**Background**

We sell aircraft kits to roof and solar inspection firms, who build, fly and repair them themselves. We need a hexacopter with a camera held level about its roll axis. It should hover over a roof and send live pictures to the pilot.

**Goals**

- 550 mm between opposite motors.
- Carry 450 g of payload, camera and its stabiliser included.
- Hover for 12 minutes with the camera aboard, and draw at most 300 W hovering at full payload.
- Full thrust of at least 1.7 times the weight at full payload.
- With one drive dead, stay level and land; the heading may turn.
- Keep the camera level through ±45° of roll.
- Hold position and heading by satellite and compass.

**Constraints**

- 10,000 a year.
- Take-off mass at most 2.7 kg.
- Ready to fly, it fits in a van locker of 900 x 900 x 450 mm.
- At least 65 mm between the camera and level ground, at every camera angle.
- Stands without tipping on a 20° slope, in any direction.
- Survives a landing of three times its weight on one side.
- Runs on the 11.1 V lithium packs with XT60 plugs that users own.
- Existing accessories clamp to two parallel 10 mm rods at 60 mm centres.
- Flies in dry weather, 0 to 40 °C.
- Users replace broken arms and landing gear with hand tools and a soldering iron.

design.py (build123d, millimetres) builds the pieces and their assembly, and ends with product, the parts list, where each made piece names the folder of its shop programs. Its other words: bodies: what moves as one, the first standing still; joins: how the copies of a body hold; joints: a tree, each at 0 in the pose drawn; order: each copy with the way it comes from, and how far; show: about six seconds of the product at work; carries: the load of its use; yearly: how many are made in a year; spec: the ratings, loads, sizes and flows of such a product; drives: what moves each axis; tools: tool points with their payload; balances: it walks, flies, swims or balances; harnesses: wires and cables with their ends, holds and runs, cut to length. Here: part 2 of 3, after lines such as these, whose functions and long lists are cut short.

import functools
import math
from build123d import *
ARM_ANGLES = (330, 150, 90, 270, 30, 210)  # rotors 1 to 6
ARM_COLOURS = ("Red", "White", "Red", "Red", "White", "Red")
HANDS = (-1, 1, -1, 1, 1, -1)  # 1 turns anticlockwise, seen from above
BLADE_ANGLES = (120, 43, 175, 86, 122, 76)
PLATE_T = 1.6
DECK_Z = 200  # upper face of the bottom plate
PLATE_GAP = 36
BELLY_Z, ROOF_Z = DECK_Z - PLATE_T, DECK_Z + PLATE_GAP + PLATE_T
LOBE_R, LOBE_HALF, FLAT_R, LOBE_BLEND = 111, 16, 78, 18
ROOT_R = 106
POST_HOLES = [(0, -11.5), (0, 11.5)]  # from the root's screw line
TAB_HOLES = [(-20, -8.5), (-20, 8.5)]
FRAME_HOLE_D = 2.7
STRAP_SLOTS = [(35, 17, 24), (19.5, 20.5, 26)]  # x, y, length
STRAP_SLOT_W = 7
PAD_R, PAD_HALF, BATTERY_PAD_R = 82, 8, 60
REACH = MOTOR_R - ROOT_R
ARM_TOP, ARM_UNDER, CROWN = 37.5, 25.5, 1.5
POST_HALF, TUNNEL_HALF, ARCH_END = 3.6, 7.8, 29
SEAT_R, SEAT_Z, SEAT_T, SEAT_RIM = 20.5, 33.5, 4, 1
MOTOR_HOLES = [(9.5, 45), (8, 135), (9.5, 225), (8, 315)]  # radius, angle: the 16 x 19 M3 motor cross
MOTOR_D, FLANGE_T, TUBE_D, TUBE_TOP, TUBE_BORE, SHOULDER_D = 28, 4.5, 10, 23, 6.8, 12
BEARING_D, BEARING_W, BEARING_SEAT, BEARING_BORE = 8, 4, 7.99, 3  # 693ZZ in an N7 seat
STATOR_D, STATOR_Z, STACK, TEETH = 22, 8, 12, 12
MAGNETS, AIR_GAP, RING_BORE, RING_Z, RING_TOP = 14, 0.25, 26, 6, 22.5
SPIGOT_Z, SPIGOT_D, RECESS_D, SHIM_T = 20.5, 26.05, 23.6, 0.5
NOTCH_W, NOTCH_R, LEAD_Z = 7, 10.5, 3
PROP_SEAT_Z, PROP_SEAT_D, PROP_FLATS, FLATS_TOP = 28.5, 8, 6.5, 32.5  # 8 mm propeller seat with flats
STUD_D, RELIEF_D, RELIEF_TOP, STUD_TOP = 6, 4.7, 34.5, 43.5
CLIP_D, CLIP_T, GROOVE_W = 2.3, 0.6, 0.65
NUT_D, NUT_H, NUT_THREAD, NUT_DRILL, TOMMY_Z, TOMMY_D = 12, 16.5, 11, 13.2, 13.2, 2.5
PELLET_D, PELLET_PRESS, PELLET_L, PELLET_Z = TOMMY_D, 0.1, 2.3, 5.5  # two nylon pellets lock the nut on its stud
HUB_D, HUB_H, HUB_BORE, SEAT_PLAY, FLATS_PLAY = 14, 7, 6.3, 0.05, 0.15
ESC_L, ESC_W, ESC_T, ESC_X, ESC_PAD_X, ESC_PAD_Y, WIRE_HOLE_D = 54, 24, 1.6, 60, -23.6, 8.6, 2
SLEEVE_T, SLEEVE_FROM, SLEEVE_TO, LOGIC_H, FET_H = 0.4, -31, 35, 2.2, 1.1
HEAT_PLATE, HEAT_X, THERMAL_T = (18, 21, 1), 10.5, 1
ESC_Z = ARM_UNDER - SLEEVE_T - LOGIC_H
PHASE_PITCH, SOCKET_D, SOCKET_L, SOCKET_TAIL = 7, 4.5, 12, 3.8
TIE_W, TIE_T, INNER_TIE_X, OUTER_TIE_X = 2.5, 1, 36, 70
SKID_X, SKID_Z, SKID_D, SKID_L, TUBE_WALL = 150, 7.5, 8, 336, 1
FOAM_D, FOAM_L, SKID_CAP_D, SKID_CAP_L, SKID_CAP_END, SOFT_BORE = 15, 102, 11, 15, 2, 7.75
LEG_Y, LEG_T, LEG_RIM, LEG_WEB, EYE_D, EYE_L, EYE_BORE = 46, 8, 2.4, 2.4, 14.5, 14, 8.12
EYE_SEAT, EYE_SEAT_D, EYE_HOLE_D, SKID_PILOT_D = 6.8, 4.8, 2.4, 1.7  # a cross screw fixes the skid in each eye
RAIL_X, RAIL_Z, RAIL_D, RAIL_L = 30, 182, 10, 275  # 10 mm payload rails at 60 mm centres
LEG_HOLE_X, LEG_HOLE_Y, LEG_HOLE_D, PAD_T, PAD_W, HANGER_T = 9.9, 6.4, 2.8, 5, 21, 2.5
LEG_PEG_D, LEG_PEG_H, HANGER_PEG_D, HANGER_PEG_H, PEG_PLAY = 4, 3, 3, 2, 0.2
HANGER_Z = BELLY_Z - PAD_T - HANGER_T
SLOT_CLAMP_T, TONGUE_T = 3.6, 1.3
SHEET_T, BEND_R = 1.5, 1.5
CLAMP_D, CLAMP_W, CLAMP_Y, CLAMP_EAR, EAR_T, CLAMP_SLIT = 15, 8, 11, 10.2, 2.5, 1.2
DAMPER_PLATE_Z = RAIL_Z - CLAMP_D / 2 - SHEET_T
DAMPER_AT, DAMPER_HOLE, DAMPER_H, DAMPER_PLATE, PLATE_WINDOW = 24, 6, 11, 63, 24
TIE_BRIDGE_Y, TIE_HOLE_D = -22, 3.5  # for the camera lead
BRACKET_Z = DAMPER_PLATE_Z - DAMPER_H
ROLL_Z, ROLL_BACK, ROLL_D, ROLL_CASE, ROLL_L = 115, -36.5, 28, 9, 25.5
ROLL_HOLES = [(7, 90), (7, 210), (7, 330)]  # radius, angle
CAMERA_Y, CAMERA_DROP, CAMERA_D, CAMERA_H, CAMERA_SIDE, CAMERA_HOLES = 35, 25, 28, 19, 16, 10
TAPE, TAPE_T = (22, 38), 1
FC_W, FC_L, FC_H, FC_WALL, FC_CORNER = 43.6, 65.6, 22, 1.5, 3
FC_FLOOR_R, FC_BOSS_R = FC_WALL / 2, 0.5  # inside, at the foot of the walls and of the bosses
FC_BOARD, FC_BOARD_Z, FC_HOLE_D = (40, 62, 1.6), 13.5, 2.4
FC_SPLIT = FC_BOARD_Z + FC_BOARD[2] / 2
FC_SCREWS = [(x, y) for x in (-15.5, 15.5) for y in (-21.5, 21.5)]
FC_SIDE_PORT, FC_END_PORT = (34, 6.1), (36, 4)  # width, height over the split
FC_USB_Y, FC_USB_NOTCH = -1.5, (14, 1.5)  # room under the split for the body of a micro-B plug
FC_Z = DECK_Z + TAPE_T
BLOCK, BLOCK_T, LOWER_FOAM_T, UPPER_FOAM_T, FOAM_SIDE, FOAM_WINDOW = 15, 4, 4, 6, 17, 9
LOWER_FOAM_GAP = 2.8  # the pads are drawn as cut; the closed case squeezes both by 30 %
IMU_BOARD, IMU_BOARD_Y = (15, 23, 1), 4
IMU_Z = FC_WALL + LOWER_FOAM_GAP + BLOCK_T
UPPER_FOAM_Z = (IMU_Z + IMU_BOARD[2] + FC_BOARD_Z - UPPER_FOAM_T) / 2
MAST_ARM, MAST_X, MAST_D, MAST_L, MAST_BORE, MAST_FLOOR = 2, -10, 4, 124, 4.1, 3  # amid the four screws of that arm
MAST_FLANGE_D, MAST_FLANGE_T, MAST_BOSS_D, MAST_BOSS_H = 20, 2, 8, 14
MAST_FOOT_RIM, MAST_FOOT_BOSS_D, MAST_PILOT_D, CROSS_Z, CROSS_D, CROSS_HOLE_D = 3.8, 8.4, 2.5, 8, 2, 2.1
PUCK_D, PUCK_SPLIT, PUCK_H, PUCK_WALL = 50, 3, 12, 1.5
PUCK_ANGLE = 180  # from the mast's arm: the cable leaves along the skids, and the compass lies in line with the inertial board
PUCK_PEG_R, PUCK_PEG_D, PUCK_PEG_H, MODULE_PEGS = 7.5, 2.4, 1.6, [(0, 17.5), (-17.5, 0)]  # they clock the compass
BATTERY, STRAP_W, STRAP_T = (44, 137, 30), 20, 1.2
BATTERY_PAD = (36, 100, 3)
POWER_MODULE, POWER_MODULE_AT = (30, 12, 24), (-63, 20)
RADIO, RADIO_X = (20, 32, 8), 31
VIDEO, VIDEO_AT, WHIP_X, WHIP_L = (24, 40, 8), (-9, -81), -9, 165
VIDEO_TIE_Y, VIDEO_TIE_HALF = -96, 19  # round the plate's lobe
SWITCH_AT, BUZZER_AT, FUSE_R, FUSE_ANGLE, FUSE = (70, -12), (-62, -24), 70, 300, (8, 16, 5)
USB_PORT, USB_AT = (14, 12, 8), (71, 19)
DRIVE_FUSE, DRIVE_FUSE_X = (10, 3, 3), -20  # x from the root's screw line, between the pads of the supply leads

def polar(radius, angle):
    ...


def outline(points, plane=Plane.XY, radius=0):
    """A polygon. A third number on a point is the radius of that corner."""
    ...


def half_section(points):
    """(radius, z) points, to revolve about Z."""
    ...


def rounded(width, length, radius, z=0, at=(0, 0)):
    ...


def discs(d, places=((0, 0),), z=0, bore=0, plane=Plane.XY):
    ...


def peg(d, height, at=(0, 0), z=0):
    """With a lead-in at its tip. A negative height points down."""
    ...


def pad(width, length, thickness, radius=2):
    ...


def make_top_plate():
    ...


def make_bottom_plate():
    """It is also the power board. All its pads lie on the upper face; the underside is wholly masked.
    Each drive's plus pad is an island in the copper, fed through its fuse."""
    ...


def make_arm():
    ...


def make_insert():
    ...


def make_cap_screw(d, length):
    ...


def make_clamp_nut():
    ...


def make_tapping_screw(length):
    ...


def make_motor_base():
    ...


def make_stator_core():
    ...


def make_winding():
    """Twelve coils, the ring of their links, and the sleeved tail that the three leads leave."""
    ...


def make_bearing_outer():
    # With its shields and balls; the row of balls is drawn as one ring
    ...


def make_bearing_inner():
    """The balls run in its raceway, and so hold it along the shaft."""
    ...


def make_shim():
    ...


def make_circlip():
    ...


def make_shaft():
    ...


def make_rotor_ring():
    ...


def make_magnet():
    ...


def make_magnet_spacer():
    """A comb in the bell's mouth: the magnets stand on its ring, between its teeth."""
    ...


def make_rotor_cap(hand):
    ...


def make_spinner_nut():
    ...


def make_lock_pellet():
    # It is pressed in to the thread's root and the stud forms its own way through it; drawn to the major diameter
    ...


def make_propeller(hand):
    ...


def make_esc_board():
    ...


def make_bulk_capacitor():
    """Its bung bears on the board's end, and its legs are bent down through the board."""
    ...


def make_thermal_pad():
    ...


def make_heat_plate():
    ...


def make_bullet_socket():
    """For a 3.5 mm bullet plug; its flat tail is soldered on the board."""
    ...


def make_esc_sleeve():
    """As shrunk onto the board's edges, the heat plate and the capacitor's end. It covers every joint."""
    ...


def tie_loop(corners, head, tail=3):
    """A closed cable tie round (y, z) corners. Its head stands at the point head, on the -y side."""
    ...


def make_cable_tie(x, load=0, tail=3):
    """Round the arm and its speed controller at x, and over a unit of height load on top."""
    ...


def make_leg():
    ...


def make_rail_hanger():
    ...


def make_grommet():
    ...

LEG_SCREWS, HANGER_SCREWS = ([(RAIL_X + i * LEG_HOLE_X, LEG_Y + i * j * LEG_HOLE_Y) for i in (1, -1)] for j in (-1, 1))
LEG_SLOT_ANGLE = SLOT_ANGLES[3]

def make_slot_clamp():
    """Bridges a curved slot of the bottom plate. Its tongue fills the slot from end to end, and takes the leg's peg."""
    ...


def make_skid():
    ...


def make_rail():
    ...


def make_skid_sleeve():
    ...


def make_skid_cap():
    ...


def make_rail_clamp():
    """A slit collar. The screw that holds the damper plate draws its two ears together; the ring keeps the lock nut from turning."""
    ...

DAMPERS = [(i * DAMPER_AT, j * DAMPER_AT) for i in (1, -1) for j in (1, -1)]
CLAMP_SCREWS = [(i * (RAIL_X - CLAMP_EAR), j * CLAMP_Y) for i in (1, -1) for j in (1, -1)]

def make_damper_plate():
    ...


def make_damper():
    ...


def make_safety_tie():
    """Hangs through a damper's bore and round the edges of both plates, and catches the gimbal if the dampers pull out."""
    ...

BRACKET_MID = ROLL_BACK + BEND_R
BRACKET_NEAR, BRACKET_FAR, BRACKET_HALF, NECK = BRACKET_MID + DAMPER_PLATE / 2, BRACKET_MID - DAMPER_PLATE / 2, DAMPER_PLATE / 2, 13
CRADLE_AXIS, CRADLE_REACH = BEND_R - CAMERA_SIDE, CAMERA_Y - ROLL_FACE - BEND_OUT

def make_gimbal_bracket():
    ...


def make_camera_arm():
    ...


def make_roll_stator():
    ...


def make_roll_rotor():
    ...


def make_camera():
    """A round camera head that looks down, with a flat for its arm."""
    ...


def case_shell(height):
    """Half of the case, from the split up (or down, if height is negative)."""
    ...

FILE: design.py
def usb_notch():
    half, low = FC_USB_NOTCH[0] / 2, FC_SPLIT - FC_USB_NOTCH[1]
    notch = [(-half - 0.2, FC_SPLIT + 0.1), (half + 0.2, FC_SPLIT + 0.1), (half, low), (-half, low)]
    with BuildPart() as part:
        extrude(outline([(FC_USB_Y + y, z) for y, z in notch], Plane.YZ.offset(FC_W / 2)), FC_WALL + 0.5, both=True)
    return part.part


def make_controller_base():
    with BuildPart() as part:
        add(case_shell(-FC_SPLIT))
        add(usb_notch(), mode=Mode.SUBTRACT)
        extrude(discs(4.8, FC_SCREWS, FC_WALL), FC_BOARD_Z - FC_WALL, taper=0.7)
        floor = part.faces().sort_by_distance((0, 0, FC_WALL))[0]
        fillet(floor.inner_wires().edges(), FC_BOSS_R)
        extrude(discs(1.8, FC_SCREWS, FC_BOARD_Z), -11, taper=0.6, mode=Mode.SUBTRACT)
    return part.part


def lid_ports():
    """Notches in the lid's four walls, for the plugs."""
    with BuildPart() as part:
        for plane, (width, high) in ((Plane.YZ, FC_SIDE_PORT), (Plane.XZ, FC_END_PORT)):
            port = [(-width / 2 - 0.3, FC_SPLIT - 0.1), (width / 2 + 0.3, FC_SPLIT - 0.1), (width / 2, FC_SPLIT + high), (-width / 2, FC_SPLIT + high)]
            wall = (FC_W if plane == Plane.YZ else FC_L) / 2
            for side in (-1, 1):
                extrude(outline(port, plane.offset(side * wall)), FC_WALL + 0.5, both=True)
    return part.part


def make_controller_lid():
    board_top = FC_BOARD_Z + FC_BOARD[2]
    with BuildPart() as part:
        add(case_shell(FC_H - FC_SPLIT))
        # Screw wells, which hold the board down
        extrude(discs(7.2, FC_SCREWS, FC_H - FC_WALL), board_top + FC_WALL - FC_H, taper=1)
        extrude(discs(4.8, FC_SCREWS, FC_H), board_top + FC_WALL - FC_H, taper=1, mode=Mode.SUBTRACT)
        extrude(discs(FC_HOLE_D, FC_SCREWS), FC_H, mode=Mode.SUBTRACT)
        add(lid_ports(), mode=Mode.SUBTRACT)
    return part.part


def make_controller_board():
    with BuildPart() as part:
        extrude(rounded(*FC_BOARD[:2], 2), FC_BOARD[2])
        extrude(discs(FC_HOLE_D, FC_SCREWS), FC_BOARD[2], mode=Mode.SUBTRACT)
    return part.part


def make_inertial_board():
    with BuildPart() as part:
        extrude(rounded(*IMU_BOARD[:2], 1, at=(0, IMU_BOARD_Y)), IMU_BOARD[2])
    return part.part


def make_weight_block():
    with BuildPart() as part:
        Box(BLOCK, BLOCK, BLOCK_T, align=(Align.CENTER, Align.CENTER, Align.MIN))
    return part.part


def make_foam_frame(thickness):
    with BuildPart() as part:
        extrude(rounded(FOAM_SIDE, FOAM_SIDE, 1), thickness)
        extrude(rounded(FOAM_WINDOW, FOAM_WINDOW, 0.5), thickness, mode=Mode.SUBTRACT)
    return part.part


def make_mounting_tape():
    return pad(*TAPE, TAPE_T)


def make_module_tape():
    return pad(*POWER_MODULE[:2], TAPE_T)


def make_battery_pad():
    return pad(*BATTERY_PAD)


# Satellite receiver


MAST_FOOT_HOLES = [(x - MAST_X, y) for x, y in POST_HOLES + TAB_HOLES[::-1]]


def mast_boss():
    """Half section of a mast socket from its outer top edge inward: lead-in, bore, floor and pilot hole."""
    boss, bore, pilot = MAST_BOSS_D / 2, MAST_BORE / 2, MAST_PILOT_D / 2
    return [(boss, MAST_BOSS_H - 0.5), (boss - 0.5, MAST_BOSS_H), (bore + 0.3, MAST_BOSS_H), (bore, MAST_BOSS_H - 0.3),
            (bore, MAST_FLOOR), (pilot, MAST_FLOOR), (pilot, 0)]


def make_mast_foot():
    """Held by the four upper screws of its arm, which fit it one way only."""
    with BuildPart() as part:
        with BuildSketch():
            add(outline(MAST_FOOT_HOLES))
            offset(amount=MAST_FOOT_RIM)
        extrude(amount=MAST_FLANGE_T, taper=3)
        revolve(half_section([(7.5, 0), (7.5, MAST_FLANGE_T), (MAST_FOOT_BOSS_D / 2, MAST_FLANGE_T + 2, 1.5), *mast_boss()]))
        extrude(discs(MAST_PILOT_D), MAST_FLOOR, mode=Mode.SUBTRACT)
        extrude(discs(FRAME_HOLE_D, MAST_FOOT_HOLES), MAST_FLANGE_T, taper=-3, mode=Mode.SUBTRACT)
        extrude(discs(CROSS_HOLE_D, [(0, CROSS_Z)], plane=Plane.YZ), MAST_BOSS_D, mode=Mode.SUBTRACT)
    return part.part


def make_mast_socket():
    """Under the puck, whose two pegs stand in its pilot hole and in the hole in its flange."""
    with BuildPart() as part:
        revolve(half_section([(MAST_FLANGE_D / 2, 0), (MAST_FLANGE_D / 2, MAST_FLANGE_T), (MAST_BOSS_D / 2, MAST_FLANGE_T + 2), *mast_boss()]))
        extrude(discs(MAST_PILOT_D, [(PUCK_PEG_R, 0)]), MAST_FLANGE_T + 2, mode=Mode.SUBTRACT)
        extrude(discs(CROSS_HOLE_D, [(0, CROSS_Z)], plane=Plane.YZ), MAST_BOSS_D, mode=Mode.SUBTRACT)
    return part.part


MAST_THREADS = (CROSS_Z - MAST_FLOOR, MAST_L + MAST_FLOOR - CROSS_Z)


def make_mast():
    """A cross screw at each end holds and clocks it; the lower one comes out for transport."""
    with BuildPart() as part:
        extrude(discs(MAST_D), MAST_L)
        extrude(discs(CROSS_D, [(0, z) for z in MAST_THREADS], plane=Plane.YZ), MAST_D, both=True, mode=Mode.SUBTRACT)
    return part.part


def make_puck_base():
    r, lip = PUCK_D / 2, PUCK_D / 2 - PUCK_WALL - 0.1
    with BuildPart() as part:
        revolve(half_section([(0, 0), (r - 2, 0), (r, PUCK_SPLIT - 0.8), (r, PUCK_SPLIT), (lip, PUCK_SPLIT), (lip - 0.2, PUCK_SPLIT + 1),
                              (lip - 1.1, PUCK_SPLIT + 1), (lip - 1.3, PUCK_WALL + 0.8), (lip - 2, PUCK_WALL), (0, PUCK_WALL)]))
        add([peg(PUCK_PEG_D, -PUCK_PEG_H, at) for at in ((0, 0), polar(PUCK_PEG_R, -PUCK_ANGLE))])
        add([peg(PUCK_PEG_D, PUCK_PEG_H, at, PUCK_WALL) for at in MODULE_PEGS])
    return part.part


def puck_notch():
    """Where the cable leaves the dome."""
    with BuildPart() as part:
        extrude(outline([(-2.4, PUCK_SPLIT - 1), (2.4, PUCK_SPLIT - 1), (2.1, PUCK_SPLIT + 4.6, 1.5), (-2.1, PUCK_SPLIT + 4.6, 1.5)], Plane.YZ), PUCK_D / 2 + 1)
    return part.part


def make_puck_dome():
    r = PUCK_D / 2
    with BuildPart() as part:
        revolve(half_section([(r, PUCK_SPLIT), (r - 0.4, PUCK_H - 1.5, 5), (0, PUCK_H), (0, PUCK_H - PUCK_WALL),
                              (r - 0.4 - PUCK_WALL, PUCK_H - 1.5 - PUCK_WALL, 3.5), (r - PUCK_WALL, PUCK_SPLIT)]))
        add(puck_notch(), mode=Mode.SUBTRACT)
    return part.part


def make_satellite_module():
    """Round board, ceramic patch aerial and the cable's moulded grip."""
    with BuildPart() as part:
        extrude(discs(42), 1.6)
        extrude(discs(PUCK_PEG_D + PEG_PLAY, MODULE_PEGS), 1.6, mode=Mode.SUBTRACT)
        extrude(rounded(25, 25, 2, 1.6), 4.5)
        extrude(rounded(5, 7, 1, 1.6, (17.5, 0)), 4.6)
        extrude(discs(3.2, [(0, 4.3)], 18, plane=Plane.YZ), PUCK_D / 2 - 16)
    return part.part


# Bought units


def make_battery():
    with BuildPart() as part:
        Box(*BATTERY, align=(Align.CENTER, Align.CENTER, Align.MIN))
        fillet(part.edges(), 3)
    return part.part


def make_battery_strap():
    slot, half = STRAP_SLOTS[0][0] - STRAP_SLOT_W / 2 + 0.8, BATTERY[0] / 2
    side = [(slot, -PLATE_T), (slot, 1), (half - 0.6, BATTERY_PAD[2] + BATTERY[2], 2)]
    inside = outline(side + [(-p[0], *p[1:]) for p in side[::-1]])
    with BuildPart() as part:
        with BuildSketch(Plane.XZ):
            add(offset(inside, STRAP_T, mode=Mode.PRIVATE))
            add(inside, mode=Mode.SUBTRACT)
        extrude(amount=STRAP_W / 2, both=True)
    return part.part


def make_power_module():
    """Its XT60 pigtail leaves toward -x; output lead and six-way socket face +x."""
    length, width, height = POWER_MODULE
    with BuildPart() as part:
        Box(length, width, height, align=(Align.CENTER, Align.CENTER, Align.MIN))
        fillet(part.edges().filter_by(Axis.X), 1)
        with Locations((length / 2, 0, height - 5)):
            Box(6, 9, 4.4, mode=Mode.SUBTRACT)
    return part.part


def radio_case(socket):
    width, length, height = RADIO
    with BuildPart() as part:
        Box(length, width, height, align=(Align.CENTER, Align.CENTER, Align.MIN))
        fillet(part.edges().filter_by(Axis.X), 1.5)
        with Locations((-length / 2, 0, height / 2)):
            Box(*socket, mode=Mode.SUBTRACT)
    return part.part


def make_receiver():
    with BuildPart() as part:
        add(radio_case((12, 7.8, 2.7)))
        extrude(discs(1.2, [(-5, 2), (5, 2)], RADIO[1] / 2, plane=Plane.YZ), 28)
    return part.part


def make_telemetry_radio():
    with BuildPart() as part:
        add(radio_case((6, 6.4, 4.4)))
        aerial = Plane((RADIO[1] / 2 - 1, -3, RADIO[2] / 2), z_dir=(*polar(1, -66), 0))
        extrude(discs(7, plane=aerial), 14)
        extrude(discs(4.5, plane=aerial), 60)
    return part.part


def make_video_transmitter():
    width, length, height = VIDEO
    with BuildPart() as part:
        Box(width, length, height)
        fillet(part.edges().filter_by(Axis.Y), 1)
        whip = [(0, 0), (2.8, 0), (2.8, 12), (3.8, 12), (3.4, WHIP_L, 2.5), (0, WHIP_L)]
        revolve(outline([(WHIP_X + p[0], -length / 2 - p[1], *p[2:]) for p in whip]), Axis((WHIP_X, 0, 0), (0, 1, 0)))
        with Locations((6, length / 2, 0)):
            Box(5.2, 6, 4.4, mode=Mode.SUBTRACT)
    return part.part


def make_video_tie():
    """Round the transmitter and the plate's lobe, next to the whip; z from the plate's underside."""
    left, right, low = VIDEO_AT[0] - VIDEO[0] / 2, VIDEO_AT[0] + VIDEO[0] / 2, -TAPE_T - VIDEO[2]
    return tie_loop([(VIDEO_TIE_HALF, PLATE_T), (-VIDEO_TIE_HALF, PLATE_T), (left, -TAPE_T - 0.5, 1), (left, low, 1), (right, low, 1), (VIDEO_TIE_HALF, 0)],
                    (left, low + VIDEO[2] / 2), tail=1)


def make_usb_port():
    with BuildPart() as part:
        extrude(rounded(*USB_PORT[:2], 1), USB_PORT[2])
        with Locations((USB_PORT[0] / 2, 0, USB_PORT[2] / 2)):
            Box(11, 6.9, 1.85, mode=Mode.SUBTRACT)  # USB micro-B
    return part.part


def make_video_fuse():
    with BuildPart() as part:
        Box(*FUSE)
        fillet(part.edges().filter_by(Axis.Y), 1.5)
    return part.part


def make_drive_fuse():
    return pad(*DRIVE_FUSE, 0.3)


def make_safety_switch():
    with BuildPart() as part:
        extrude(rounded(12, 10, 1), 10)
        extrude(discs(6, [(0, 5)], 6, plane=Plane.YZ), 4)
    return part.part


def make_buzzer():
    with BuildPart() as part:
        extrude(discs(12), 9.5)
        extrude(discs(2, z=7.5), 2, mode=Mode.SUBTRACT)
    return part.part


# Places

SIDES = (1, -1)
CORNERS = [(i, j) for i in SIDES for j in SIDES]
FLIP, ALONG_Y = Rot(180, 0, 0), Rot(-90, 0, 0)
ARMS = [Rot(0, 0, angle) * Pos(ROOT_R, 0, DECK_Z) for angle in ARM_ANGLES]
MOTORS = [arm * Pos(REACH, 0, SEAT_Z) for arm in ARMS]
ROTORS = [motor * Rot(0, 0, blade - angle) for motor, blade, angle in zip(MOTORS, BLADE_ANGLES, ARM_ANGLES)]
BEARINGS = [motor * Pos(0, 0, z) for motor in MOTORS for z in (0, TUBE_TOP - BEARING_W)]
ESCS = [arm * Pos(ESC_X, 0, ESC_Z) * FLIP for arm in ARMS]
RECEIVER_ARM, TELEMETRY_ARM = 0, 5
RECEIVER, TELEMETRY = (ARMS[k] * Pos(RADIO_X, 0, ARM_TOP) for k in (RECEIVER_ARM, TELEMETRY_ARM))
NUTS = [rotor * Pos(0, 0, PROP_SEAT_Z + HUB_H) for rotor in ROTORS]
DAMPER_PLACES = [Pos(x, y, BRACKET_Z + DAMPER_H / 2) for x, y in DAMPERS]
SKID_ENDS = [Pos(i * SKID_X, 0, SKID_Z) * Rot(-90 * j, 0, 0) for i, j in CORNERS]
ROLL = Location(Plane((0, ROLL_BACK, ROLL_Z), x_dir=(1, 0, 0), z_dir=(0, 1, 0)))
CAMERA = Pos(0, CAMERA_Y, ROLL_Z - CAMERA_DROP)
MAST = ARMS[MAST_ARM] * Pos(MAST_X, 0, PLATE_GAP + PLATE_T)
MAST_HEAD = MAST * Pos(0, 0, MAST_L + 2 * MAST_FLOOR)
PUCK = MAST_HEAD * Rot(0, 0, PUCK_ANGLE)
BATTERY_PLACE = Pos(0, 0, ROOF_Z + BATTERY_PAD[2])
POWER_PLACE = Pos(*POWER_MODULE_AT, DECK_Z + TAPE_T)
VIDEO_PLACE = Pos(*VIDEO_AT, BELLY_Z - TAPE_T - VIDEO[2] / 2)
FUSE_PLACE = Rot(0, 0, FUSE_ANGLE) * Pos(FUSE_R, 0, DECK_Z + FUSE[2] / 2)
USB_PLACE = Pos(*USB_AT, DECK_Z)

if __name__ == "__main__":
    arm, insert, leg, hanger, grommet, slot_clamp = make_arm(), make_insert(), make_leg(), make_rail_hanger(), make_grommet(), make_slot_clamp()
    frame_screw, leg_screw, motor_screw, case_screw = make_cap_screw(2.5, 6), make_cap_screw(2.5, 10), make_cap_screw(3, 8), make_tapping_screw(9.5)
    clamp_screw, foot_screw, mast_screw = make_cap_screw(2.5, 12), make_cap_screw(2.5, 8), make_cap_screw(CROSS_D, 5)
    base, core, winding, outer, inner = make_motor_base(), make_stator_core(), make_winding(), make_bearing_outer(), make_bearing_inner()
    ring, spacer, magnet, shaft, shim, circlip = make_rotor_ring(), make_magnet_spacer(), make_magnet(), make_shaft(), make_shim(), make_circlip()
    spinner, esc, thermal, heat, socket = make_spinner_nut(), make_esc_board(), make_thermal_pad(), make_heat_plate(), make_bullet_socket()
    sleeve, inner_tie, outer_tie = make_esc_sleeve(), make_cable_tie(INNER_TIE_X), make_cable_tie(OUTER_TIE_X)
    skid, foam, skid_cap, rail, clamp = make_skid(), make_skid_sleeve(), make_skid_cap(), make_rail(), make_rail_clamp()
    clamp_nut, damper, safety_tie, tape = make_clamp_nut(), make_damper(), make_safety_tie(), make_mounting_tape()
    pellet, capacitor, drive_fuse = make_lock_pellet(), make_bulk_capacitor(), make_drive_fuse()
    hub = Pos(0, 0, PROP_SEAT_Z + HUB_H / 2)
    assembly = Compound(children=[
        Pos(0, 0, BELLY_Z) * make_bottom_plate(),  # Bottom plate-1
        Pos(0, 0, DECK_Z + PLATE_GAP) * make_top_plate(),  # Top plate-1
        *[place * arm for place, colour in zip(ARMS, ARM_COLOURS) if colour == "Red"],  # Red arm
        *[place * arm for place, colour in zip(ARMS, ARM_COLOURS) if colour == "White"],  # White arm
        *[place * Pos(x, y, PLATE_GAP) * insert for place in ARMS for x, y in POST_HOLES + TAB_HOLES],  # Insert
        *[place * Pos(x, y) * FLIP * insert for place in ARMS for x, y in POST_HOLES],  # Insert
        *[Pos(i * x, j * y, BELLY_Z - PAD_T) * FLIP * insert for i, j in CORNERS for x, y in LEG_SCREWS + HANGER_SCREWS],  # Insert
        *[place * Pos(x, y, PLATE_GAP + PLATE_T) * frame_screw for place in ARMS[:MAST_ARM] + ARMS[MAST_ARM + 1:] for x, y in POST_HOLES + TAB_HOLES],  # Frame screw
        *[place * Pos(x, y, -PLATE_T) * FLIP * frame_screw for place in ARMS for x, y in POST_HOLES],  # Frame screw
        *[place * base for place in MOTORS],  # Motor base
        *[place * Pos(0, 0, STATOR_Z) * core for place in MOTORS],  # Motor stator
        *[place * Pos(0, 0, STATOR_Z) * winding for place in MOTORS],  # Motor winding
        *[place * outer for place in BEARINGS],  # Bearing outer ring
        *[place * inner for place in BEARINGS],  # Bearing inner ring
        *[place * Pos(*polar(*hole), -SEAT_T) * FLIP * motor_screw for place in MOTORS for hole in MOTOR_HOLES],  # Motor screw
        *[place * make_rotor_cap(hand) for place, hand in zip(ROTORS, HANDS) if hand > 0],  # Rotor cap
        *[place * make_rotor_cap(hand) for place, hand in zip(ROTORS, HANDS) if hand < 0],  # Left-hand rotor cap
        *[place * ring for place in ROTORS],  # Rotor ring
        *[place * spacer for place in ROTORS],  # Magnet spacer
        *[place * Rot(0, 0, 360 * k / MAGNETS) * Pos(0, 0, STATOR_Z) * magnet for place in ROTORS for k in range(MAGNETS)],  # Magnet
        *[place * shaft for place in ROTORS],  # Motor shaft
        *[place * Pos(0, 0, z) * shim for place in ROTORS for z in (-SHIM_T, TUBE_TOP)],  # Shim
        *[place * Pos(0, 0, -SHIM_T - CLIP_T) * circlip for place in MOTORS],  # Circlip
        *[place * hub * make_propeller(hand) for place, hand in zip(ROTORS, HANDS) if hand < 0],  # Propeller CW
        *[place * hub * make_propeller(hand) for place, hand in zip(ROTORS, HANDS) if hand > 0],  # Propeller CCW
        *[place * spinner for place in NUTS],  # Spinner nut
        *[place * Pos(0, j * STUD_D / 2, PELLET_Z) * Rot(-90 * j, 0, 0) * pellet for place in NUTS for j in SIDES],  # Lock pellet
        *[place * esc for place in ESCS],  # ESC board
        *[place * capacitor for place in ESCS],  # Bulk capacitor
        *[place * Pos(HEAT_X, 0, ESC_T + FET_H) * thermal for place in ESCS],  # Thermal pad
        *[place * Pos(HEAT_X, 0, ESC_T + FET_H + THERMAL_T) * heat for place in ESCS],  # Heat plate
        *[place * Pos(SLEEVE_TO, k * PHASE_PITCH, ESC_T) * socket for place in ESCS for k in (-1, 0, 1)],  # Bullet socket
        *[place * sleeve for place in ESCS],  # ESC sleeve
        *[place * Pos(OUTER_TIE_X, 0) * outer_tie for place in ARMS],  # Outer cable tie
        *[place * Pos(INNER_TIE_X, 0) * inner_tie for place in ARMS[RECEIVER_ARM + 1:TELEMETRY_ARM]],  # Inner cable tie
        ARMS[RECEIVER_ARM] * Pos(INNER_TIE_X, 0) * make_cable_tie(INNER_TIE_X, RADIO[2], 45),  # Receiver cable tie-1
        ARMS[TELEMETRY_ARM] * Pos(INNER_TIE_X, 0) * make_cable_tie(INNER_TIE_X, RADIO[2]),  # Telemetry cable tie-1
        RECEIVER * make_receiver(),  # Receiver-1
        TELEMETRY * make_telemetry_radio(),  # Telemetry radio-1
        *[Pos(i * SKID_X, j * LEG_Y, SKID_Z) * Rot(0, 0, 90 - 90 * i) * leg for i, j in CORNERS],  # Leg
        *[Pos(i * RAIL_X, j * LEG_Y, RAIL_Z) * hanger for i, j in CORNERS],  # Rail hanger
        *[Pos(i * RAIL_X, j * LEG_Y, RAIL_Z) * ALONG_Y * grommet for i, j in CORNERS],  # Grommet
        *[Pos(0, 0, DECK_Z) * Rot(0, 0, 90 - 90 * i + i * j * LEG_SLOT_ANGLE) * slot_clamp for i, j in CORNERS],  # Slot clamp
        *[Pos(i * x, j * y, DECK_Z + SLOT_CLAMP_T) * leg_screw for i, j in CORNERS for x, y in LEG_SCREWS],  # Leg screw
        *[Pos(i * x, j * y, HANGER_Z) * FLIP * frame_screw for i, j in CORNERS for x, y in HANGER_SCREWS],  # Hanger screw
        *[Pos(i * SKID_X, -SKID_L / 2, SKID_Z) * ALONG_Y * skid for i in SIDES],  # Skid
        *[Pos(i * (SKID_X - EYE_SEAT), j * LEG_Y, SKID_Z) * Rot(0, -90 * i, 0) * make_tapping_screw(6.5) for i, j in CORNERS],  # Skid screw
        *[place * Pos(0, 0, LEG_Y + EYE_L / 2) * foam for place in SKID_ENDS[0::2]],  # Black skid sleeve
        *[place * Pos(0, 0, LEG_Y + EYE_L / 2) * foam for place in SKID_ENDS[1::2]],  # Red skid sleeve
        *[place * Pos(0, 0, SKID_L / 2 + SKID_CAP_END - SKID_CAP_L) * skid_cap for place in SKID_ENDS],  # Skid cap
        *[Pos(i * RAIL_X, -RAIL_L / 2, RAIL_Z) * ALONG_Y * rail for i in SIDES],  # Payload rail
        *[Pos(i * RAIL_X, j * CLAMP_Y, RAIL_Z) * Rot(0, 0, 90 - 90 * i) * clamp for i, j in CORNERS],  # Rail clamp
        *[Pos(x, y, DAMPER_PLATE_Z) * FLIP * clamp_screw for x, y in CLAMP_SCREWS],  # Clamp screw
        *[Pos(x, y, DAMPER_PLATE_Z + SHEET_T + 2 * EAR_T + CLAMP_SLIT) * clamp_nut for x, y in CLAMP_SCREWS],  # Clamp nut
        Pos(0, 0, DAMPER_PLATE_Z) * make_damper_plate(),  # Damper plate-1
        *[place * damper for place in DAMPER_PLACES],  # Damper
        DAMPER_PLACES[0] * Rot(0, 0, 180) * safety_tie,  # Safety tie-1
        DAMPER_PLACES[3] * safety_tie,  # Safety tie-2
        Location(Plane((0, BRACKET_MID, BRACKET_Z), x_dir=(0, -1, 0), z_dir=(0, 0, -1))) * make_gimbal_bracket(),  # Gimbal bracket-1
        ROLL * make_roll_stator(),  # Gimbal motor stator-1
        ROLL * make_roll_rotor(),  # Gimbal motor rotor-1
        ROLL * Pos(-CRADLE_AXIS, 0, ROLL_L) * make_camera_arm(),  # Camera arm-1
        CAMERA * make_camera(),  # Camera-1
        *[ROLL * Pos(*polar(*hole), -SHEET_T) * FLIP * frame_screw for hole in ROLL_HOLES],  # Gimbal screw
        *[ROLL * Pos(*polar(*hole), ROLL_L + SHEET_T) * frame_screw for hole in ROLL_HOLES],  # Gimbal screw
        *[CAMERA * Pos(CAMERA_SIDE + SHEET_T, 0, i * CAMERA_HOLES / 2) * Rot(0, 90, 0) * frame_screw for i in SIDES],  # Gimbal screw
        Pos(0, 0, DECK_Z) * tape,  # Mounting tape-1
        Pos(*VIDEO_AT, BELLY_Z - TAPE_T) * tape,  # Mounting tape-2
        VIDEO_PLACE * make_video_transmitter(),  # Video transmitter-1
        Pos(0, VIDEO_TIE_Y, BELLY_Z) * Rot(0, 0, -90) * make_video_tie(),  # Video cable tie-1
        FUSE_PLACE * make_video_fuse(),  # Video fuse-1
        *[place * Pos(DRIVE_FUSE_X, 0) * drive_fuse for place in ARMS],  # Drive fuse
        Pos(0, 0, FC_Z) * make_controller_base(),  # Controller base-1
        Pos(0, 0, FC_Z + FC_WALL) * make_foam_frame(LOWER_FOAM_T),  # Lower foam pad-1
        Pos(0, 0, FC_Z + FC_WALL + LOWER_FOAM_GAP) * make_weight_block(),  # Weight block-1
        Pos(0, 0, FC_Z + IMU_Z) * make_inertial_board(),  # Inertial board-1
        Pos(0, 0, FC_Z + UPPER_FOAM_Z) * make_foam_frame(UPPER_FOAM_T),  # Upper foam pad-1
        Pos(0, 0, FC_Z + FC_BOARD_Z) * make_controller_board(),  # Controller board-1
        Pos(0, 0, FC_Z) * make_controller_lid(),  # Controller lid-1
        *[Pos(x, y, FC_Z + FC_BOARD_Z + FC_BOARD[2] + FC_WALL) * case_screw for x, y in FC_SCREWS],  # Case screw
        Pos(*POWER_MODULE_AT, DECK_Z) * make_module_tape(),  # Module tape-1
        POWER_PLACE * make_power_module(),  # Power module-1
        Pos(*SWITCH_AT, DECK_Z) * make_safety_switch(),  # Safety switch-1
        Pos(*BUZZER_AT, DECK_Z) * make_buzzer(),  # Buzzer-1
        USB_PLACE * make_usb_port(),  # USB port-1
        Pos(0, 0, ROOF_Z) * make_battery_pad(),  # Battery pad-1
        BATTERY_PLACE * make_battery(),  # Battery-1
        *[Pos(0, j * STRAP_SLOTS[0][1], ROOF_Z) * make_battery_strap() for j in SIDES],  # Battery strap
        MAST * make_mast_foot(),  # Mast foot-1
        *[MAST * Pos(x, y, MAST_FLANGE_T) * foot_screw for x, y in MAST_FOOT_HOLES],  # Mast foot screw
        MAST * Pos(0, 0, MAST_FLOOR) * make_mast(),  # Mast-1
        MAST_HEAD * FLIP * make_mast_socket(),  # Mast socket-1
        MAST * Pos(MAST_FOOT_BOSS_D / 2 - 0.05, 0, CROSS_Z) * Rot(0, 90, 0) * mast_screw,  # Mast screw-1
        MAST_HEAD * Pos(MAST_BOSS_D / 2, 0, -CROSS_Z) * Rot(0, 90, 0) * mast_screw,  # Mast screw-2
        PUCK * make_puck_base(),  # Puck base-1
        PUCK * Pos(0, 0, PUCK_WALL) * make_satellite_module(),  # Satellite module-1
        PUCK * make_puck_dome(),  # Puck dome-1
    ])


# Joins and order of assembly

UP, DOWN = [0, 0, 1], [0, 0, -1]


def point(place, x=0, y=0, z=0):
    return [round(v, 3) for v in (place * Pos(x, y, z)).position]


def way(place, x, y, z):
    return [round(v, 5) for v in (place * Pos(x, y, z)).position - place.position]


def copies(piece, count, batch=0, skip=0):
    """The names of one batch of count copies, after skip others."""
    return [f"{piece}-{skip + batch * count + n + 1}" for n in range(count)]


def arm_copy(k):
    return f"{ARM_COLOURS[k]} arm-{ARM_COLOURS[:k + 1].count(ARM_COLOURS[k])}"


def handed_copy(k, anticlockwise, clockwise):
    return f"{anticlockwise if HANDS[k] > 0 else clockwise}-{HANDS[:k + 1].count(HANDS[k])}"


def put(names, direction=None, travel=30, **words):
    step = {"put": [names] if isinstance(names, str) else names, **words}
    return step | {"from": direction, "travel": travel} if direction else step


def group(name, *steps):
    return {"group": name, "steps": list(steps)}


PROPELLERS, CAPS = ([handed_copy(k, *names) for k in range(len(ARMS))]
                    for names in (("Propeller CCW", "Propeller CW"), ("Rotor cap", "Left-hand rotor cap")))
bodies, joins, order = {"frame": []}, [], []

for k, place in enumerate(ARMS):
    n = k + 1
    outers, inners, shims, pellets = (copies(piece, 2, k) for piece in ("Bearing outer ring", "Bearing inner ring", "Shim", "Lock pellet"))
    magnets, sockets = copies("Magnet", MAGNETS, k), copies("Bullet socket", 3, k)
    upper_inserts, lower_inserts = copies("Insert", 4, k), copies("Insert", 2, k, 24)
    radio = {RECEIVER_ARM: "Receiver-1", TELEMETRY_ARM: "Telemetry radio-1"}.get(k)
    ties = [{RECEIVER_ARM: "Receiver cable tie-1", TELEMETRY_ARM: "Telemetry cable tie-1"}.get(k, f"Inner cable tie-{k}"), f"Outer cable tie-{n}"]
    bodies[f"rotor {n}"] = [CAPS[k], f"Rotor ring-{n}", f"Magnet spacer-{n}", f"Motor shaft-{n}", f"Circlip-{n}", f"Spinner nut-{n}", PROPELLERS[k],
                            *magnets, *inners, *shims, *pellets]
    joins += [[name, arm_copy(k), "press"] for name in upper_inserts + lower_inserts]  # knurled and heat-set
    joins += [[name, f"Motor base-{n}", "press"] for name in outers]
    joins += [[name, f"Spinner nut-{n}", "press"] for name in pellets]
    joins += [[name, f"Rotor ring-{n}", "glue"] for name in (*magnets, f"Magnet spacer-{n}")]
    joins += [[name, f"ESC board-{n}", "solder"] for name in (*sockets, f"Bulk capacitor-{n}")]
    joins += [[f"Drive fuse-{n}", "Bottom plate-1", "solder"]]
    # Ring and shaft go in with retaining compound, the shaft to a depth that leaves 0.05 mm of end play
    joins += [[f"Motor stator-{n}", f"Motor base-{n}", "glue"], [f"Rotor ring-{n}", CAPS[k], "press"],
              [f"Motor shaft-{n}", CAPS[k], "press"], [f"Thermal pad-{n}", f"Heat plate-{n}", "glue"],
              [f"Heat plate-{n}", f"ESC sleeve-{n}", "glue"], [f"ESC sleeve-{n}", f"ESC board-{n}", "glue"]]
    joins += [[tie, held, "tie"] for tie in ties for held in (arm_copy(k), f"ESC sleeve-{n}")]
    joins += [[radio, arm_copy(k), "glue"]] * bool(radio)  # double-sided tape, under the tie
    order += [
        group(f"spinner {n}", put(f"Spinner nut-{n}"), *[put(name, way(ROTORS[k], 0, j, 0)) for name, j in zip(pellets, SIDES)]),
        # Once its glue has cured, each bell is spun and balanced to 0.2 g mm (G6.3) with epoxy putty between the magnets
        group(f"bell {n}", put(f"Rotor ring-{n}"), put(f"Magnet spacer-{n}", UP), put(magnets, UP), put(CAPS[k], UP),
              put(f"Motor shaft-{n}", DOWN), put(shims[1], DOWN)),
        # The bearings are pressed in by their outer rings. The bell's shaft then slides through them, and shims and circlip hold it both ways
        group(f"motor {n}", put(f"Motor base-{n}"), put([outers[0], inners[0]], DOWN), put([outers[1], inners[1]], UP),
              put([f"Motor stator-{n}", f"Motor winding-{n}"], UP), put(f"@bell {n}", UP), put(shims[0], DOWN),
              put(f"Circlip-{n}", way(place, -1, 0, 0))),
        group(f"speed controller {n}", put(f"ESC board-{n}"), put(sockets, DOWN), put(f"Bulk capacitor-{n}", DOWN),
              put(f"Thermal pad-{n}", DOWN), put(f"Heat plate-{n}", DOWN), put(f"ESC sleeve-{n}", way(place, 1, 0, 0), 70)),
        group(f"arm {n}", put(arm_copy(k)), put(upper_inserts, UP), put(lower_inserts, DOWN), put(f"@motor {n}", UP),
              put(copies("Motor screw", 4, k)[:2], path=[[0, 0, -9.5], way(place, 0, 30, 0)]),
              put(copies("Motor screw", 4, k)[2:], path=[[0, 0, -9.5], way(place, 0, -30, 0)]),
              put(f"@speed controller {n}", DOWN, 40), *[put(radio, UP)] * bool(radio), put(ties, in_place="tied"))]

bodies["camera"] = ["Gimbal motor rotor-1", "Camera arm-1", "Camera-1", *copies("Gimbal screw", 5, skip=3)]
for k, (i, j) in enumerate(CORNERS):
    n, side = k + 1, k // 2 + 1
    joins += [[name, f"Leg-{n}", "press"] for name in copies("Insert", 4, k, 36)]  # knurled and heat-set
    # Caps, sleeves and grommets are stretched 3 % over their tubes; grommets and dampers are buttoned in
    joins += [[name, f"Skid-{side}", "press"] for name in (f"Skid cap-{n}", f"{'Black' if j > 0 else 'Red'} skid sleeve-{side}")]
    joins += [[f"Grommet-{n}", f"Rail hanger-{n}", "snap"], [f"Grommet-{n}", f"Payload rail-{side}", "press"],
              [f"Rail clamp-{n}", f"Payload rail-{side}", "clamp"], [f"Damper-{n}", "Damper plate-1", "snap"], [f"Damper-{n}", "Gimbal bracket-1", "snap"]]
joins += [["Safety tie-1", "Damper-1", "tie"], ["Safety tie-2", "Damper-4", "tie"]]
joins += [["Video cable tie-1", held, "tie"] for held in ("Bottom plate-1", "Video transmitter-1")]
# The puck is bonded over its pegs. The thin adhesive tape under battery pad, switch, buzzer, USB port and fuse is not drawn
for stack in (["Bottom plate-1", "Mounting tape-1", "Controller base-1", "Lower foam pad-1", "Weight block-1", "Inertial board-1", "Upper foam pad-1"],
              ["Mast socket-1", "Puck base-1", "Satellite module-1"], ["Puck base-1", "Puck dome-1"], ["Top plate-1", "Battery pad-1"],
              ["Bottom plate-1", "Mounting tape-2", "Video transmitter-1"], ["Bottom plate-1", "Module tape-1", "Power module-1"],
              *(["Bottom plate-1", taped] for taped in ("Safety switch-1", "Buzzer-1", "USB port-1", "Video fuse-1"))):
    joins += [[upper, lower, "glue"] for lower, upper in zip(stack, stack[1:])]

FORE, AFT = [0, -1, 0], [0, 1, 0]
order += [
    group("flight controller", put("Controller base-1"), put("Lower foam pad-1", UP), put("Weight block-1", UP), put("Inertial board-1", UP),
          put("Upper foam pad-1", UP), put("Controller board-1", UP), put("Controller lid-1", UP), put(copies("Case screw", 4), UP)),
    group("mast", put("Mast-1"), put("Mast socket-1", UP), put("Mast screw-2", AFT), put("Puck base-1", UP), put("Satellite module-1", UP),
          put("Puck dome-1", UP)),
    group("gimbal", put("Gimbal bracket-1"), put(["Gimbal motor stator-1", "Gimbal motor rotor-1"], AFT, 80), put(copies("Gimbal screw", 3), FORE),
          put("Camera arm-1", AFT, 60), put(copies("Gimbal screw", 3, 1), AFT, 70), put("Camera-1", [-1, 0, 0], 60),
          put(copies("Gimbal screw", 2, skip=6), [1, 0, 0]), put(copies("Damper", 4), UP)),
    *[group(f"hanger {n}", put(f"Rail hanger-{n}"), put(f"Grommet-{n}", AFT)) for n in (1, 2, 3, 4)],
    *[group(f"leg {k + 1}", put(f"Leg-{k + 1}"), put(copies("Insert", 4, k, 36), DOWN)) for k in range(4)],
    group("payload", put("Damper plate-1"), put(copies("Rail clamp", 4), UP), put(copies("Payload rail", 2), AFT, 200),
          put(copies("Clamp screw", 4), DOWN), put(copies("Clamp nut", 4), UP), put("@gimbal", DOWN), put(copies("Safety tie", 2), in_place="threaded"),
          put(["@hanger 1", "@hanger 3"], AFT, 110), put(["@hanger 2", "@hanger 4"], FORE, 110)),
    *[group(f"skid {n}", put(f"Skid-{n}"), put(f"@leg {2 * n - 1}", AFT, 140), put(f"@leg {2 * n}", FORE, 140),
            put(copies("Skid screw", 2, n - 1), [-SIDES[n - 1], 0, 0]),
            put(f"Black skid sleeve-{n}", AFT, 130), put(f"Red skid sleeve-{n}", FORE, 130),
            put(f"Skid cap-{2 * n - 1}", AFT), put(f"Skid cap-{2 * n}", FORE)) for n in (1, 2)],
    put("Bottom plate-1"), put(copies("Drive fuse", 6), UP),
    *[step for k in range(len(ARMS)) for step in (put(f"@arm {k + 1}", UP, 110), put(copies("Frame screw", 2, k, 20), DOWN))],
    put(["Mounting tape-1", "Module tape-1"], UP, 100), put("@flight controller", UP, 100),
    put(["Power module-1", "Safety switch-1", "Buzzer-1", "USB port-1", "Video fuse-1"], UP, 100),
    put("Mounting tape-2", DOWN), put("Video transmitter-1", DOWN), put("Video cable tie-1", in_place="tied"),
    # The clamps lie in their slots; each skid, and then the payload, goes onto its pegs and gets its own screws
    put(copies("Slot clamp", 4), UP, 100),
    *[step for k in range(2) for step in (put(f"@skid {k + 1}", DOWN), put(copies("Leg screw", 4, k), UP, 100))],
    put("@payload", DOWN, 200), put(copies("Hanger screw", 8), DOWN, 200),
    put("Top plate-1", UP, 70), put(copies("Frame screw", 20), UP, 70),
    put("Mast foot-1", UP, 70), put(copies("Mast foot screw", 4), UP, 70), put("@mast", UP, 70), put("Mast screw-1", AFT),
    put("Battery pad-1", UP, 150), put("Battery-1", UP, 150), put(copies("Battery strap", 2), in_place="threaded"),
    put(PROPELLERS, UP, 120), put([f"@spinner {n}" for n in range(1, 7)], UP, 120)]

# Supply rails
#   11.1 V: battery, XT60, power module, bottom plate; 21 A in hover, 26 A at the 2400 g limit, 73 A for seconds at full throttle.
#           It feeds the six speed controllers (15 A each at most, AWG16) and, behind drive 1's fuse and a 1 A fuse, the video transmitter (0.25 A).
#           Single rotors may hold 10 A (8.2 A rms a phase) against wind or a dead motor, but all six at 10 A lift twice the craft's weight;
#           the flight controller reads the total, and cuts the throttle back when it stays over the 30 A of the battery leads.
#           Each drive has its own 20 A fuse on the bottom plate. The pack has no main fuse and no cut-off, as either would drop the craft:
#           pulling the XT60 isolates it, the flight controller lands at 10.5 V, and the pack is charged off the craft.
#   5.3 V:  power module, 3 A, by the six-way lead to the flight controller (0.95 A in all). Three current-limited 5 V regulators pass it on:
#           to the gimbal motor (0.6 A, limit 2.2 A), to the receiver (0.06 A, limit 0.7 A), and to telemetry radio, satellite module
#           and buzzer (0.18 A, limit 0.7 A). The throttle headers carry none. The camera takes 5 V from the video transmitter.
#   3.3 V:  regulator on the controller board, for processor, barometer, inertial board and, through 220 ohms, the safety switch's lamp.
# Motor n hangs on speed controller n by three bullet leads; its throttle comes from header Jn, the gimbal's from J7.


def socket_of(board, ref, **words):
    return {"board": board, "ref": ref, **words}


def end_on(copy, by, place, at, out, row, **words):
    return {"on": copy, "by": by, "at": point(place, *at), "out": way(place, *out), "row": way(place, *row), **words}


def lead(name, after, start, end, via, size, cores, cover=None, **words):
    """A harness of one run. cores: net, pin at the start, pin at the end, colour, amps."""
    return {"name": name, "after": after, "ends": {"a": start, "b": end}, "runs": [{"via": ["a", *via, "b"]} | ({"cover": cover} if cover else {})],
            "wires": [[net, f"a.{first}", f"b.{second}", f"{size} {colour}", amps] for net, first, second, colour, amps in cores], **words}


def xt60(side, mate):
    return {"by": "XT60", "at": point(XT60_PLACE), "out": way(XT60_PLACE, side, 0, 0), "row": way(XT60_PLACE, 0, 1, 0), "mates": mate}


FC = "Controller board-1"
XT60_PLACE = Pos(-54, -49, ROOF_Z + 6) * Rot(0, 0, -60)
BATTERY_CORES = [("VBAT", 1, 1, "red", 30), ("GND", 2, 2, "black", 30)]
SIGNAL_WAYS = [[[52, -50, 226], [16, -72, 222]], [[-52, 50, 224], [-22, 66, 219]], [], [], [[52, 50, 226], [16, 72, 222]], [[-52, -50, 224], [-22, -66, 219]]]
SIGNAL_LENGTHS = (125, 108, 62, 62, 125, 108)
PHASES = {1: "ABC", -1: "ACB"}  # by hand, the sockets of a motor's leads U, V and W: two crossed leads make it turn clockwise
harnesses = []
for k, place in enumerate(ARMS):
    n, board, inward = k + 1, f"ESC board-{k + 1}", way(place, -1, 0, 0)
    harnesses += [
        lead(f"Motor {n}", f"@speed controller {n}",
             end_on(f"Motor winding-{n}", "lead", MOTORS[k], (-MOTOR_D / 2, 0, LEAD_Z), (-1, 0, 0), (0, -1, 0), pitch=2),
             end_on(f"Bullet socket-{3 * k + 2}", "bullet", ESCS[k], (SLEEVE_TO, 0, ESC_T), (1, 0, 0), (0, 1, 0), pitch=PHASE_PITCH),
             [66, point(place, 141, 4, 41), point(place, 130, 9, 33), point(place, 120, 5, 19)], "AWG20 silicone",
             [(f"{coil}>PHASE_{phase}", pin, "ABC".index(phase) + 1, "black", 8.2) for pin, (coil, phase) in enumerate(zip("UVW", PHASES[HANDS[k]]), 1)]),
        # Supply and throttle leads are soldered to the bare board and laid flat under its sleeve; their far ends follow on the frame
        *[lead(f"{pole} lead {n}", f"Bulk capacitor-{n}",
               socket_of("Bottom plate-1", f"J{n}", out=way(place, 1, 0, 0.3), after=f"Frame screw-{22 + 2 * k}"), socket_of(board, "J1", out=inward),
               [67, point(place, 0, 4 * side, 8)], "AWG16 silicone", [(net, pin, pin, colour, 10)])
          for pole, side, net, pin, colour in (("Plus", 1, "VBAT", 1, "red"), ("Minus", -1, "GND", 2, "black"))],
        lead(f"Throttle {n}", f"Bulk capacitor-{n}", socket_of(board, "J2", out=inward),
             socket_of(FC, f"J{n}", keyed="numbered flag", after="@flight controller"),
             [37, "tape", SIGNAL_LENGTHS[k], point(place, -22, -2, 24), *SIGNAL_WAYS[k]], "AWG26",
             [(f"PWM>PWM{n}", 1, 1, "orange", 0.01), ("GND", 2, 3, "brown", 0.01)], "bonded",
             holds={"tape": {"by": "tape", "on": arm_copy(k), "at": point(place, 0, 1.6 - TUNNEL_HALF, 20), "along": inward, "after": f"@arm {n}"}})]
harnesses += [
    # Long enough to be plugged while the main board is held over the case; the slack lies in a loop on the floor
    lead("Inertial lead", "Upper foam pad-1", socket_of("Inertial board-1", "J1"), socket_of(FC, "J14"),
         [65, [8, 22, 209], [8, 28, 207], [-6, 28, 207], [-11, 16, 209]], "AWG30 silicone",
         [("+3V3", 1, 1, "red", 0.01), ("SCL", 2, 2, "yellow", 0.01), ("SDA", 3, 3, "green", 0.01), ("GND", 4, 4, "black", 0.01)]),
    # Soldered to its pads before the module is taped down beside them
    lead("Main lead", "Module tape-1", end_on("Power module-1", "lead", POWER_PLACE, (POWER_MODULE[0] / 2, 0, 9), (1, 0, 0), (0, 1, 0), pitch=4.8),
         socket_of("Bottom plate-1", "J7", out=[1, -0.3, 0.3]), [68, [-36, 18, 210], [-29, 7, 208], [-38, -5, 206]], "AWG12 silicone", BATTERY_CORES),
    lead("Power sense", "Power module-1", end_on("Power module-1", "JST GH 6", POWER_PLACE, (POWER_MODULE[0] / 2, 0, 19), (1, 0, 0), (0, 1, 0)),
         socket_of(FC, "J9"), [30, [-36, 15, 224]], "AWG26",
         [("+5V", 1, 1, "red", 0.5), ("+5V", 2, 2, "red", 0.5), ("CURRENT", 3, 3, "white", 0.01), ("VOLTAGE", 4, 4, "yellow", 0.01),
          ("GND", 5, 5, "black", 0.5), ("GND", 6, 6, "black", 0.5)]),
    lead("Safety switch", "Safety switch-1", end_on("Safety switch-1", "lead", Pos(*SWITCH_AT, DECK_Z), (-6, 0, 5), (-1, 0, 0), (0, 1, 0), pitch=1.25),
         socket_of(FC, "J12"), [48], "AWG28", [("LAMP", 1, 1, "red", 0.01), ("SAFETY", 2, 2, "white", 0.01), ("GND", 3, 3, "black", 0.01)], "twisted"),
    lead("Buzzer", "Buzzer-1", end_on("Buzzer-1", "lead", Pos(*BUZZER_AT, DECK_Z), (6, 0, 4), (1, 0, 0), (0, 1, 0), pitch=1.25),
         socket_of(FC, "J13"), [43], "AWG28", [("PORT_5V", 1, 1, "red", 0.03), ("BUZZER", 2, 2, "black", 0.03)], "twisted"),
    {"name": "USB", "after": "USB port-1", "runs": [["a", 44, "b"]], "cables": [{"kind": "USB cable", "d": 2.8, "from": "a", "to": "b", "amps": 0.5}],
     "ends": {"a": end_on("USB port-1", "lead", USB_PLACE, (0, -USB_PORT[1] / 2, USB_PORT[2] - 2), (0, -1, 0), (1, 0, 0)), "b": socket_of(FC, "J15")}},
    lead("Fuse feed", "Video fuse-1", end_on("Video fuse-1", "lead", FUSE_PLACE, (0, FUSE[1] / 2, 0), (0, 1, 0), (1, 0, 0), pitch=2),
         end_on("Bottom plate-1", "solder", ARMS[0], (PAD_R - ROOT_R - 2, 0, 1), (-1, 0, 0), (0, -1, 0), pitch=2 * PAD_HALF),
         [35], "AWG20 silicone", [("VBAT", 1, 1, "red", 0.25), ("GND", 2, 2, "black", 0.25)]),
    lead("Video supply", "Video transmitter-1", end_on("Video transmitter-1", "lead", VIDEO_PLACE, (VIDEO[0] / 2, 10, 0), (1, 0, 0), (0, 1, 0), pitch=1.5),
         end_on("Video fuse-1", "solder", FUSE_PLACE, (0, -FUSE[1] / 2, 0), (0, -1, 0), (1, 0, 0), pitch=2),
         [70, [22, -76, 204], [31, -82, 199], [24, -74, 194]], "AWG26 silicone", [("VIDEO_VBAT", 1, 1, "red", 0.25), ("GND", 2, 2, "black", 0.25)], "sleeve"),
    lead("Gimbal", "Hanger screw-1", end_on("Gimbal motor stator-1", "lead", ROLL, (ROLL_D / 2, 0, ROLL_CASE / 2), (1, 0, 0), (0, 0, 1), pitch=1),
         socket_of(FC, "J7", keyed="numbered flag"), [68, [26, -28, 132], "tape", 138, [42, 6, 166], [40, 8, RAIL_Z], [36, 8, 199], [36, 30, 208], [28, 62, 216]], "AWG26",
         [("PWM7", 1, 1, "white", 0.01), ("GIMBAL_5V", 2, 2, "red", 0.6), ("GND", 3, 3, "black", 0.6)], "sleeve",
         holds={"tape": {"by": "tape", "on": "Gimbal bracket-1", "at": [BRACKET_HALF - 5, -6, BRACKET_Z - SHEET_T - 1.4], "along": [1, 1, 0]}}),
    lead("Camera", "@gimbal", end_on("Camera-1", "lead", CAMERA, (0, 0, CAMERA_H / 2), (0, 0, 1), (1, 0, 0), pitch=1),
         end_on("Video transmitter-1", "JST GH 3", VIDEO_PLACE, (6, VIDEO[1] / 2, 0), (0, 1, 0), (1, 0, 0), after="Hanger screw-1"),
         [112, [0, 28, 120], [0, 6, 140], [0, -2, 174], "tie", 42], "AWG30 silicone",
         [("CAMERA_5V", 1, 1, "red", 0.12), ("VIDEO", 2, 2, "yellow", 0.01), ("GND", 3, 3, "black", 0.12)], "twisted",
         holds={"tie": {"tie": "Damper plate-1", "at": [0, TIE_BRIDGE_Y, DAMPER_PLATE_Z + SHEET_T + 1.2], "along": FORE}}),
    # These three are plugged into the flight controller while the frame is open, and leave it round the top plate's edge
    lead("Receiver", "Hanger screw-1",
         end_on("Receiver-1", "Dupont 3", RECEIVER, (-RADIO[1] / 2, 0, RADIO[2] / 2), (-1, 0, 0), (0, 1, 0), after="Frame screw-1"),
         socket_of(FC, "J8", keyed="numbered flag"), [110, point(RECEIVER, -38, -12, 8), point(RECEIVER, -42, -28, -2), [40, -70, 220], [20, -64, 216]], "AWG26",
         [("SBUS", 1, 1, "white", 0.01), ("RADIO_5V", 2, 2, "red", 0.06), ("GND", 3, 3, "black", 0.06)], "sleeve"),
    lead("Telemetry", "Hanger screw-1",
         end_on("Telemetry radio-1", "JST GH 4", TELEMETRY, (-RADIO[1] / 2, 0, RADIO[2] / 2), (-1, 0, 0), (0, 1, 0), after="Frame screw-1"),
         socket_of(FC, "J10"), [130, point(TELEMETRY, -36, -12, 8), point(TELEMETRY, -40, -28, -2), [-72, -12, 226], [-40, -4, 222]], "AWG28",
         [("PORT_5V", 1, 1, "red", 0.1), ("TELEM_TX", 2, 2, "white", 0.01), ("TELEM_RX", 3, 3, "green", 0.01), ("GND", 4, 4, "black", 0.1)], "sleeve"),
    lead("Satellite", "Hanger screw-1", end_on("Satellite module-1", "lead", PUCK, (PUCK_D / 2 + 2, 0, PUCK_WALL + 4.3), (1, 0, 0), (0, 1, 0), pitch=0.5),
         socket_of(FC, "J11"), [125, point(PUCK, 36, 12, -12), point(PUCK, 18, 22, -55), "tie", 150, [26, 88, 250], [42, 76, 232], [44, 50, 224], [42, 22, 220]], "AWG28",
         [("PORT_5V", 1, 1, "red", 0.05), ("GPS_TX", 2, 2, "white", 0.01), ("GPS_RX", 3, 3, "green", 0.01), ("EXT_SCL", 4, 4, "yellow", 0.01),
          ("EXT_SDA", 5, 5, "blue", 0.01), ("GND", 6, 7, "black", 0.05)], "sleeve",
         holds={"tie": {"tie": "Mast-1", "at": point(MAST, 0, -MAST_D, 37), "along": DOWN, "after": "Mast screw-1"}}),
    # The XT60 halves hang on leads, so that a hand grips each; the tie keeps any pull off the power module
    lead("Pigtail", "Frame screw-1", end_on("Power module-1", "lead", POWER_PLACE, (-POWER_MODULE[0] / 2, 0, 9), (-1, 0, 0), (0, 1, 0), pitch=4.8),
         xt60(-1, "Battery lead.b"), [60, [-96, 18, 222], "tie", 40], "AWG12 silicone", BATTERY_CORES,
         holds={"tie": {"tie": "Top plate-1", "at": [-FLAT_R - 4, -4, ROOF_Z + 3], "along": FORE}}),
    lead("Battery lead", "Battery strap-1", end_on("Battery-1", "lead", BATTERY_PLACE, (-8, -BATTERY[1] / 2, 16), (0, -1, 0), (1, 0, 0), pitch=6),
         xt60(1, "Pigtail.b"), [80, [-16, -92, 254], [-34, -86, 248]], "AWG12 silicone", BATTERY_CORES)]


def made(folder, material, finish, **words):
    return {"folder": folder, "material": material, "finish": finish, **words}


def bought(name, material, finish, grams, **words):
    return {"bought": name, "material": material, "finish": finish, "grams": grams, **words}


def thread(d, pitch, start, end, male=False):
    return {"male": male, "d": d, "pitch": pitch, "from": list(start), "to": list(end)}


NYLON, BAR, SHEET, TUBE = "PA6-GF30", "aluminium 6061-T6", "aluminium 5052-H32", "aluminium 6063-T6"
STATOR = "wound brushless motor stator 2212, 12 teeth, 960 rpm/V, 11.1 V 140 W"
BEARING = "ball bearing 693ZZ 3x8x4"
GIMBAL_MOTOR = "gimbal servo motor 2208, direct drive with encoder and driver, 5 V 3 W"
CABLE_TIE = bought("cable tie 2.5 x 150", "PA6", "white plastic", 0.4, flexible=True)
STUD_THREAD = thread(STUD_D, 1, (0, 0, STUD_TOP), (0, 0, RELIEF_TOP), male=True)
SPINNER_THREAD = thread(STUD_D, 1, (0, 0, 0), (0, 0, NUT_THREAD))

product = {
    "name": "Hexacopter 550",
    "yearly": 10000,
    "pieces": {  # the boards' paint is their solder mask
        "Bottom plate": made("bottom_plate", "FR4", "black paint"),
        "Top plate": made("top_plate", "FR4", "black paint"),
        "Red arm": made("arm", NYLON, "#9c2226 plastic"),
        "White arm": made("arm", NYLON, "#e6e1d6 plastic"),
        "Insert": {"bought": "INSERT M2.5x4"},
        "Frame screw": {"bought": "ISO4762 M2.5x6", "finish": "blackened steel"},  # all screws in metal threads take thread locker
        "Motor base": made("motor_base", BAR, "black anodised",
                           threads=[thread(3, 0.5, (*polar(*hole), 0), (*polar(*hole), FLANGE_T)) for hole in MOTOR_HOLES]),
        "Motor stator": bought(STATOR, "electrical steel M270-35A", "steel", 12.5),
        "Motor winding": bought(STATOR, "copper", "copper", 7.5),
        "Bearing outer ring": bought(BEARING, "bearing steel 100Cr6", "steel", 0.6),
        "Bearing inner ring": bought(BEARING, "bearing steel 100Cr6", "steel", 0.2),
        "Motor screw": {"bought": "ISO4762 M3x8", "finish": "blackened steel"},
        "Rotor cap": made("rotor_cap", BAR, "black anodised", threads=[STUD_THREAD]),
        "Left-hand rotor cap": made("rotor_cap_left", BAR, "black anodised", threads=[STUD_THREAD]),
        "Rotor ring": made("rotor_ring", "mild steel S235", "black paint"),
        "Magnet spacer": made("magnet_spacer", NYLON, "black plastic"),
        "Magnet": bought("neodymium arc magnet N45SH 12 x 4.2 x 1.7", "neodymium", "nickel", 0.65),
        "Motor shaft": made("motor_shaft", "stainless steel 420", "stainless steel"),
        "Shim": bought("shim washer 3 x 4.5 x 0.5", "brass C260", "brass", 0.04),
        "Circlip": {"bought": "DIN6799 2.3"},
        "Propeller CW": made("propeller_cw", NYLON, "black plastic"),
        "Propeller CCW": made("propeller_ccw", NYLON, "black plastic"),
        "Spinner nut": made("spinner_nut", BAR, "aluminium", threads=[SPINNER_THREAD]),
        "Lock pellet": bought("nylon thread-locking pellet 2.6 x 3", "PA6", "white plastic", 0.02),
        "ESC board": made("esc_board", "FR4", "green paint"),
        "Bulk capacitor": bought("low-ESR electrolytic capacitor 470 uF 25 V, 8 x 15", "aluminium 1050-H14", "black plastic", 1.3),
        "Thermal pad": made("thermal_pad", "silicone", "grey rubber"),
        "Heat plate": made("heat_plate", SHEET, "aluminium"),
        "Bullet socket": bought("3.5 mm bullet socket, gold plated, 30 A", "brass C360", "brass", 0.6),
        "ESC sleeve": bought("adhesive-lined heat-shrink sleeve 25 mm", "PVC", "black plastic", 1.6, flexible=True),
        "Outer cable tie": CABLE_TIE,
        "Inner cable tie": CABLE_TIE,
        "Receiver cable tie": CABLE_TIE,
        "Telemetry cable tie": CABLE_TIE,
        "Receiver": bought("2.4 GHz S.BUS radio receiver, 5 V 0.3 W", "ABS", "dark grey plastic", 9),
        "Telemetry radio": bought("915 MHz telemetry radio with aerial, 5 V 0.5 W", "ABS", "black plastic", 16),
        "Leg": made("leg", NYLON, "black plastic"),
        "Rail hanger": made("rail_hanger", NYLON, "black plastic"),
        "Grommet": bought("rubber grommet 10 x 13.5 x 6", "rubber EPDM", "black rubber", 0.7),
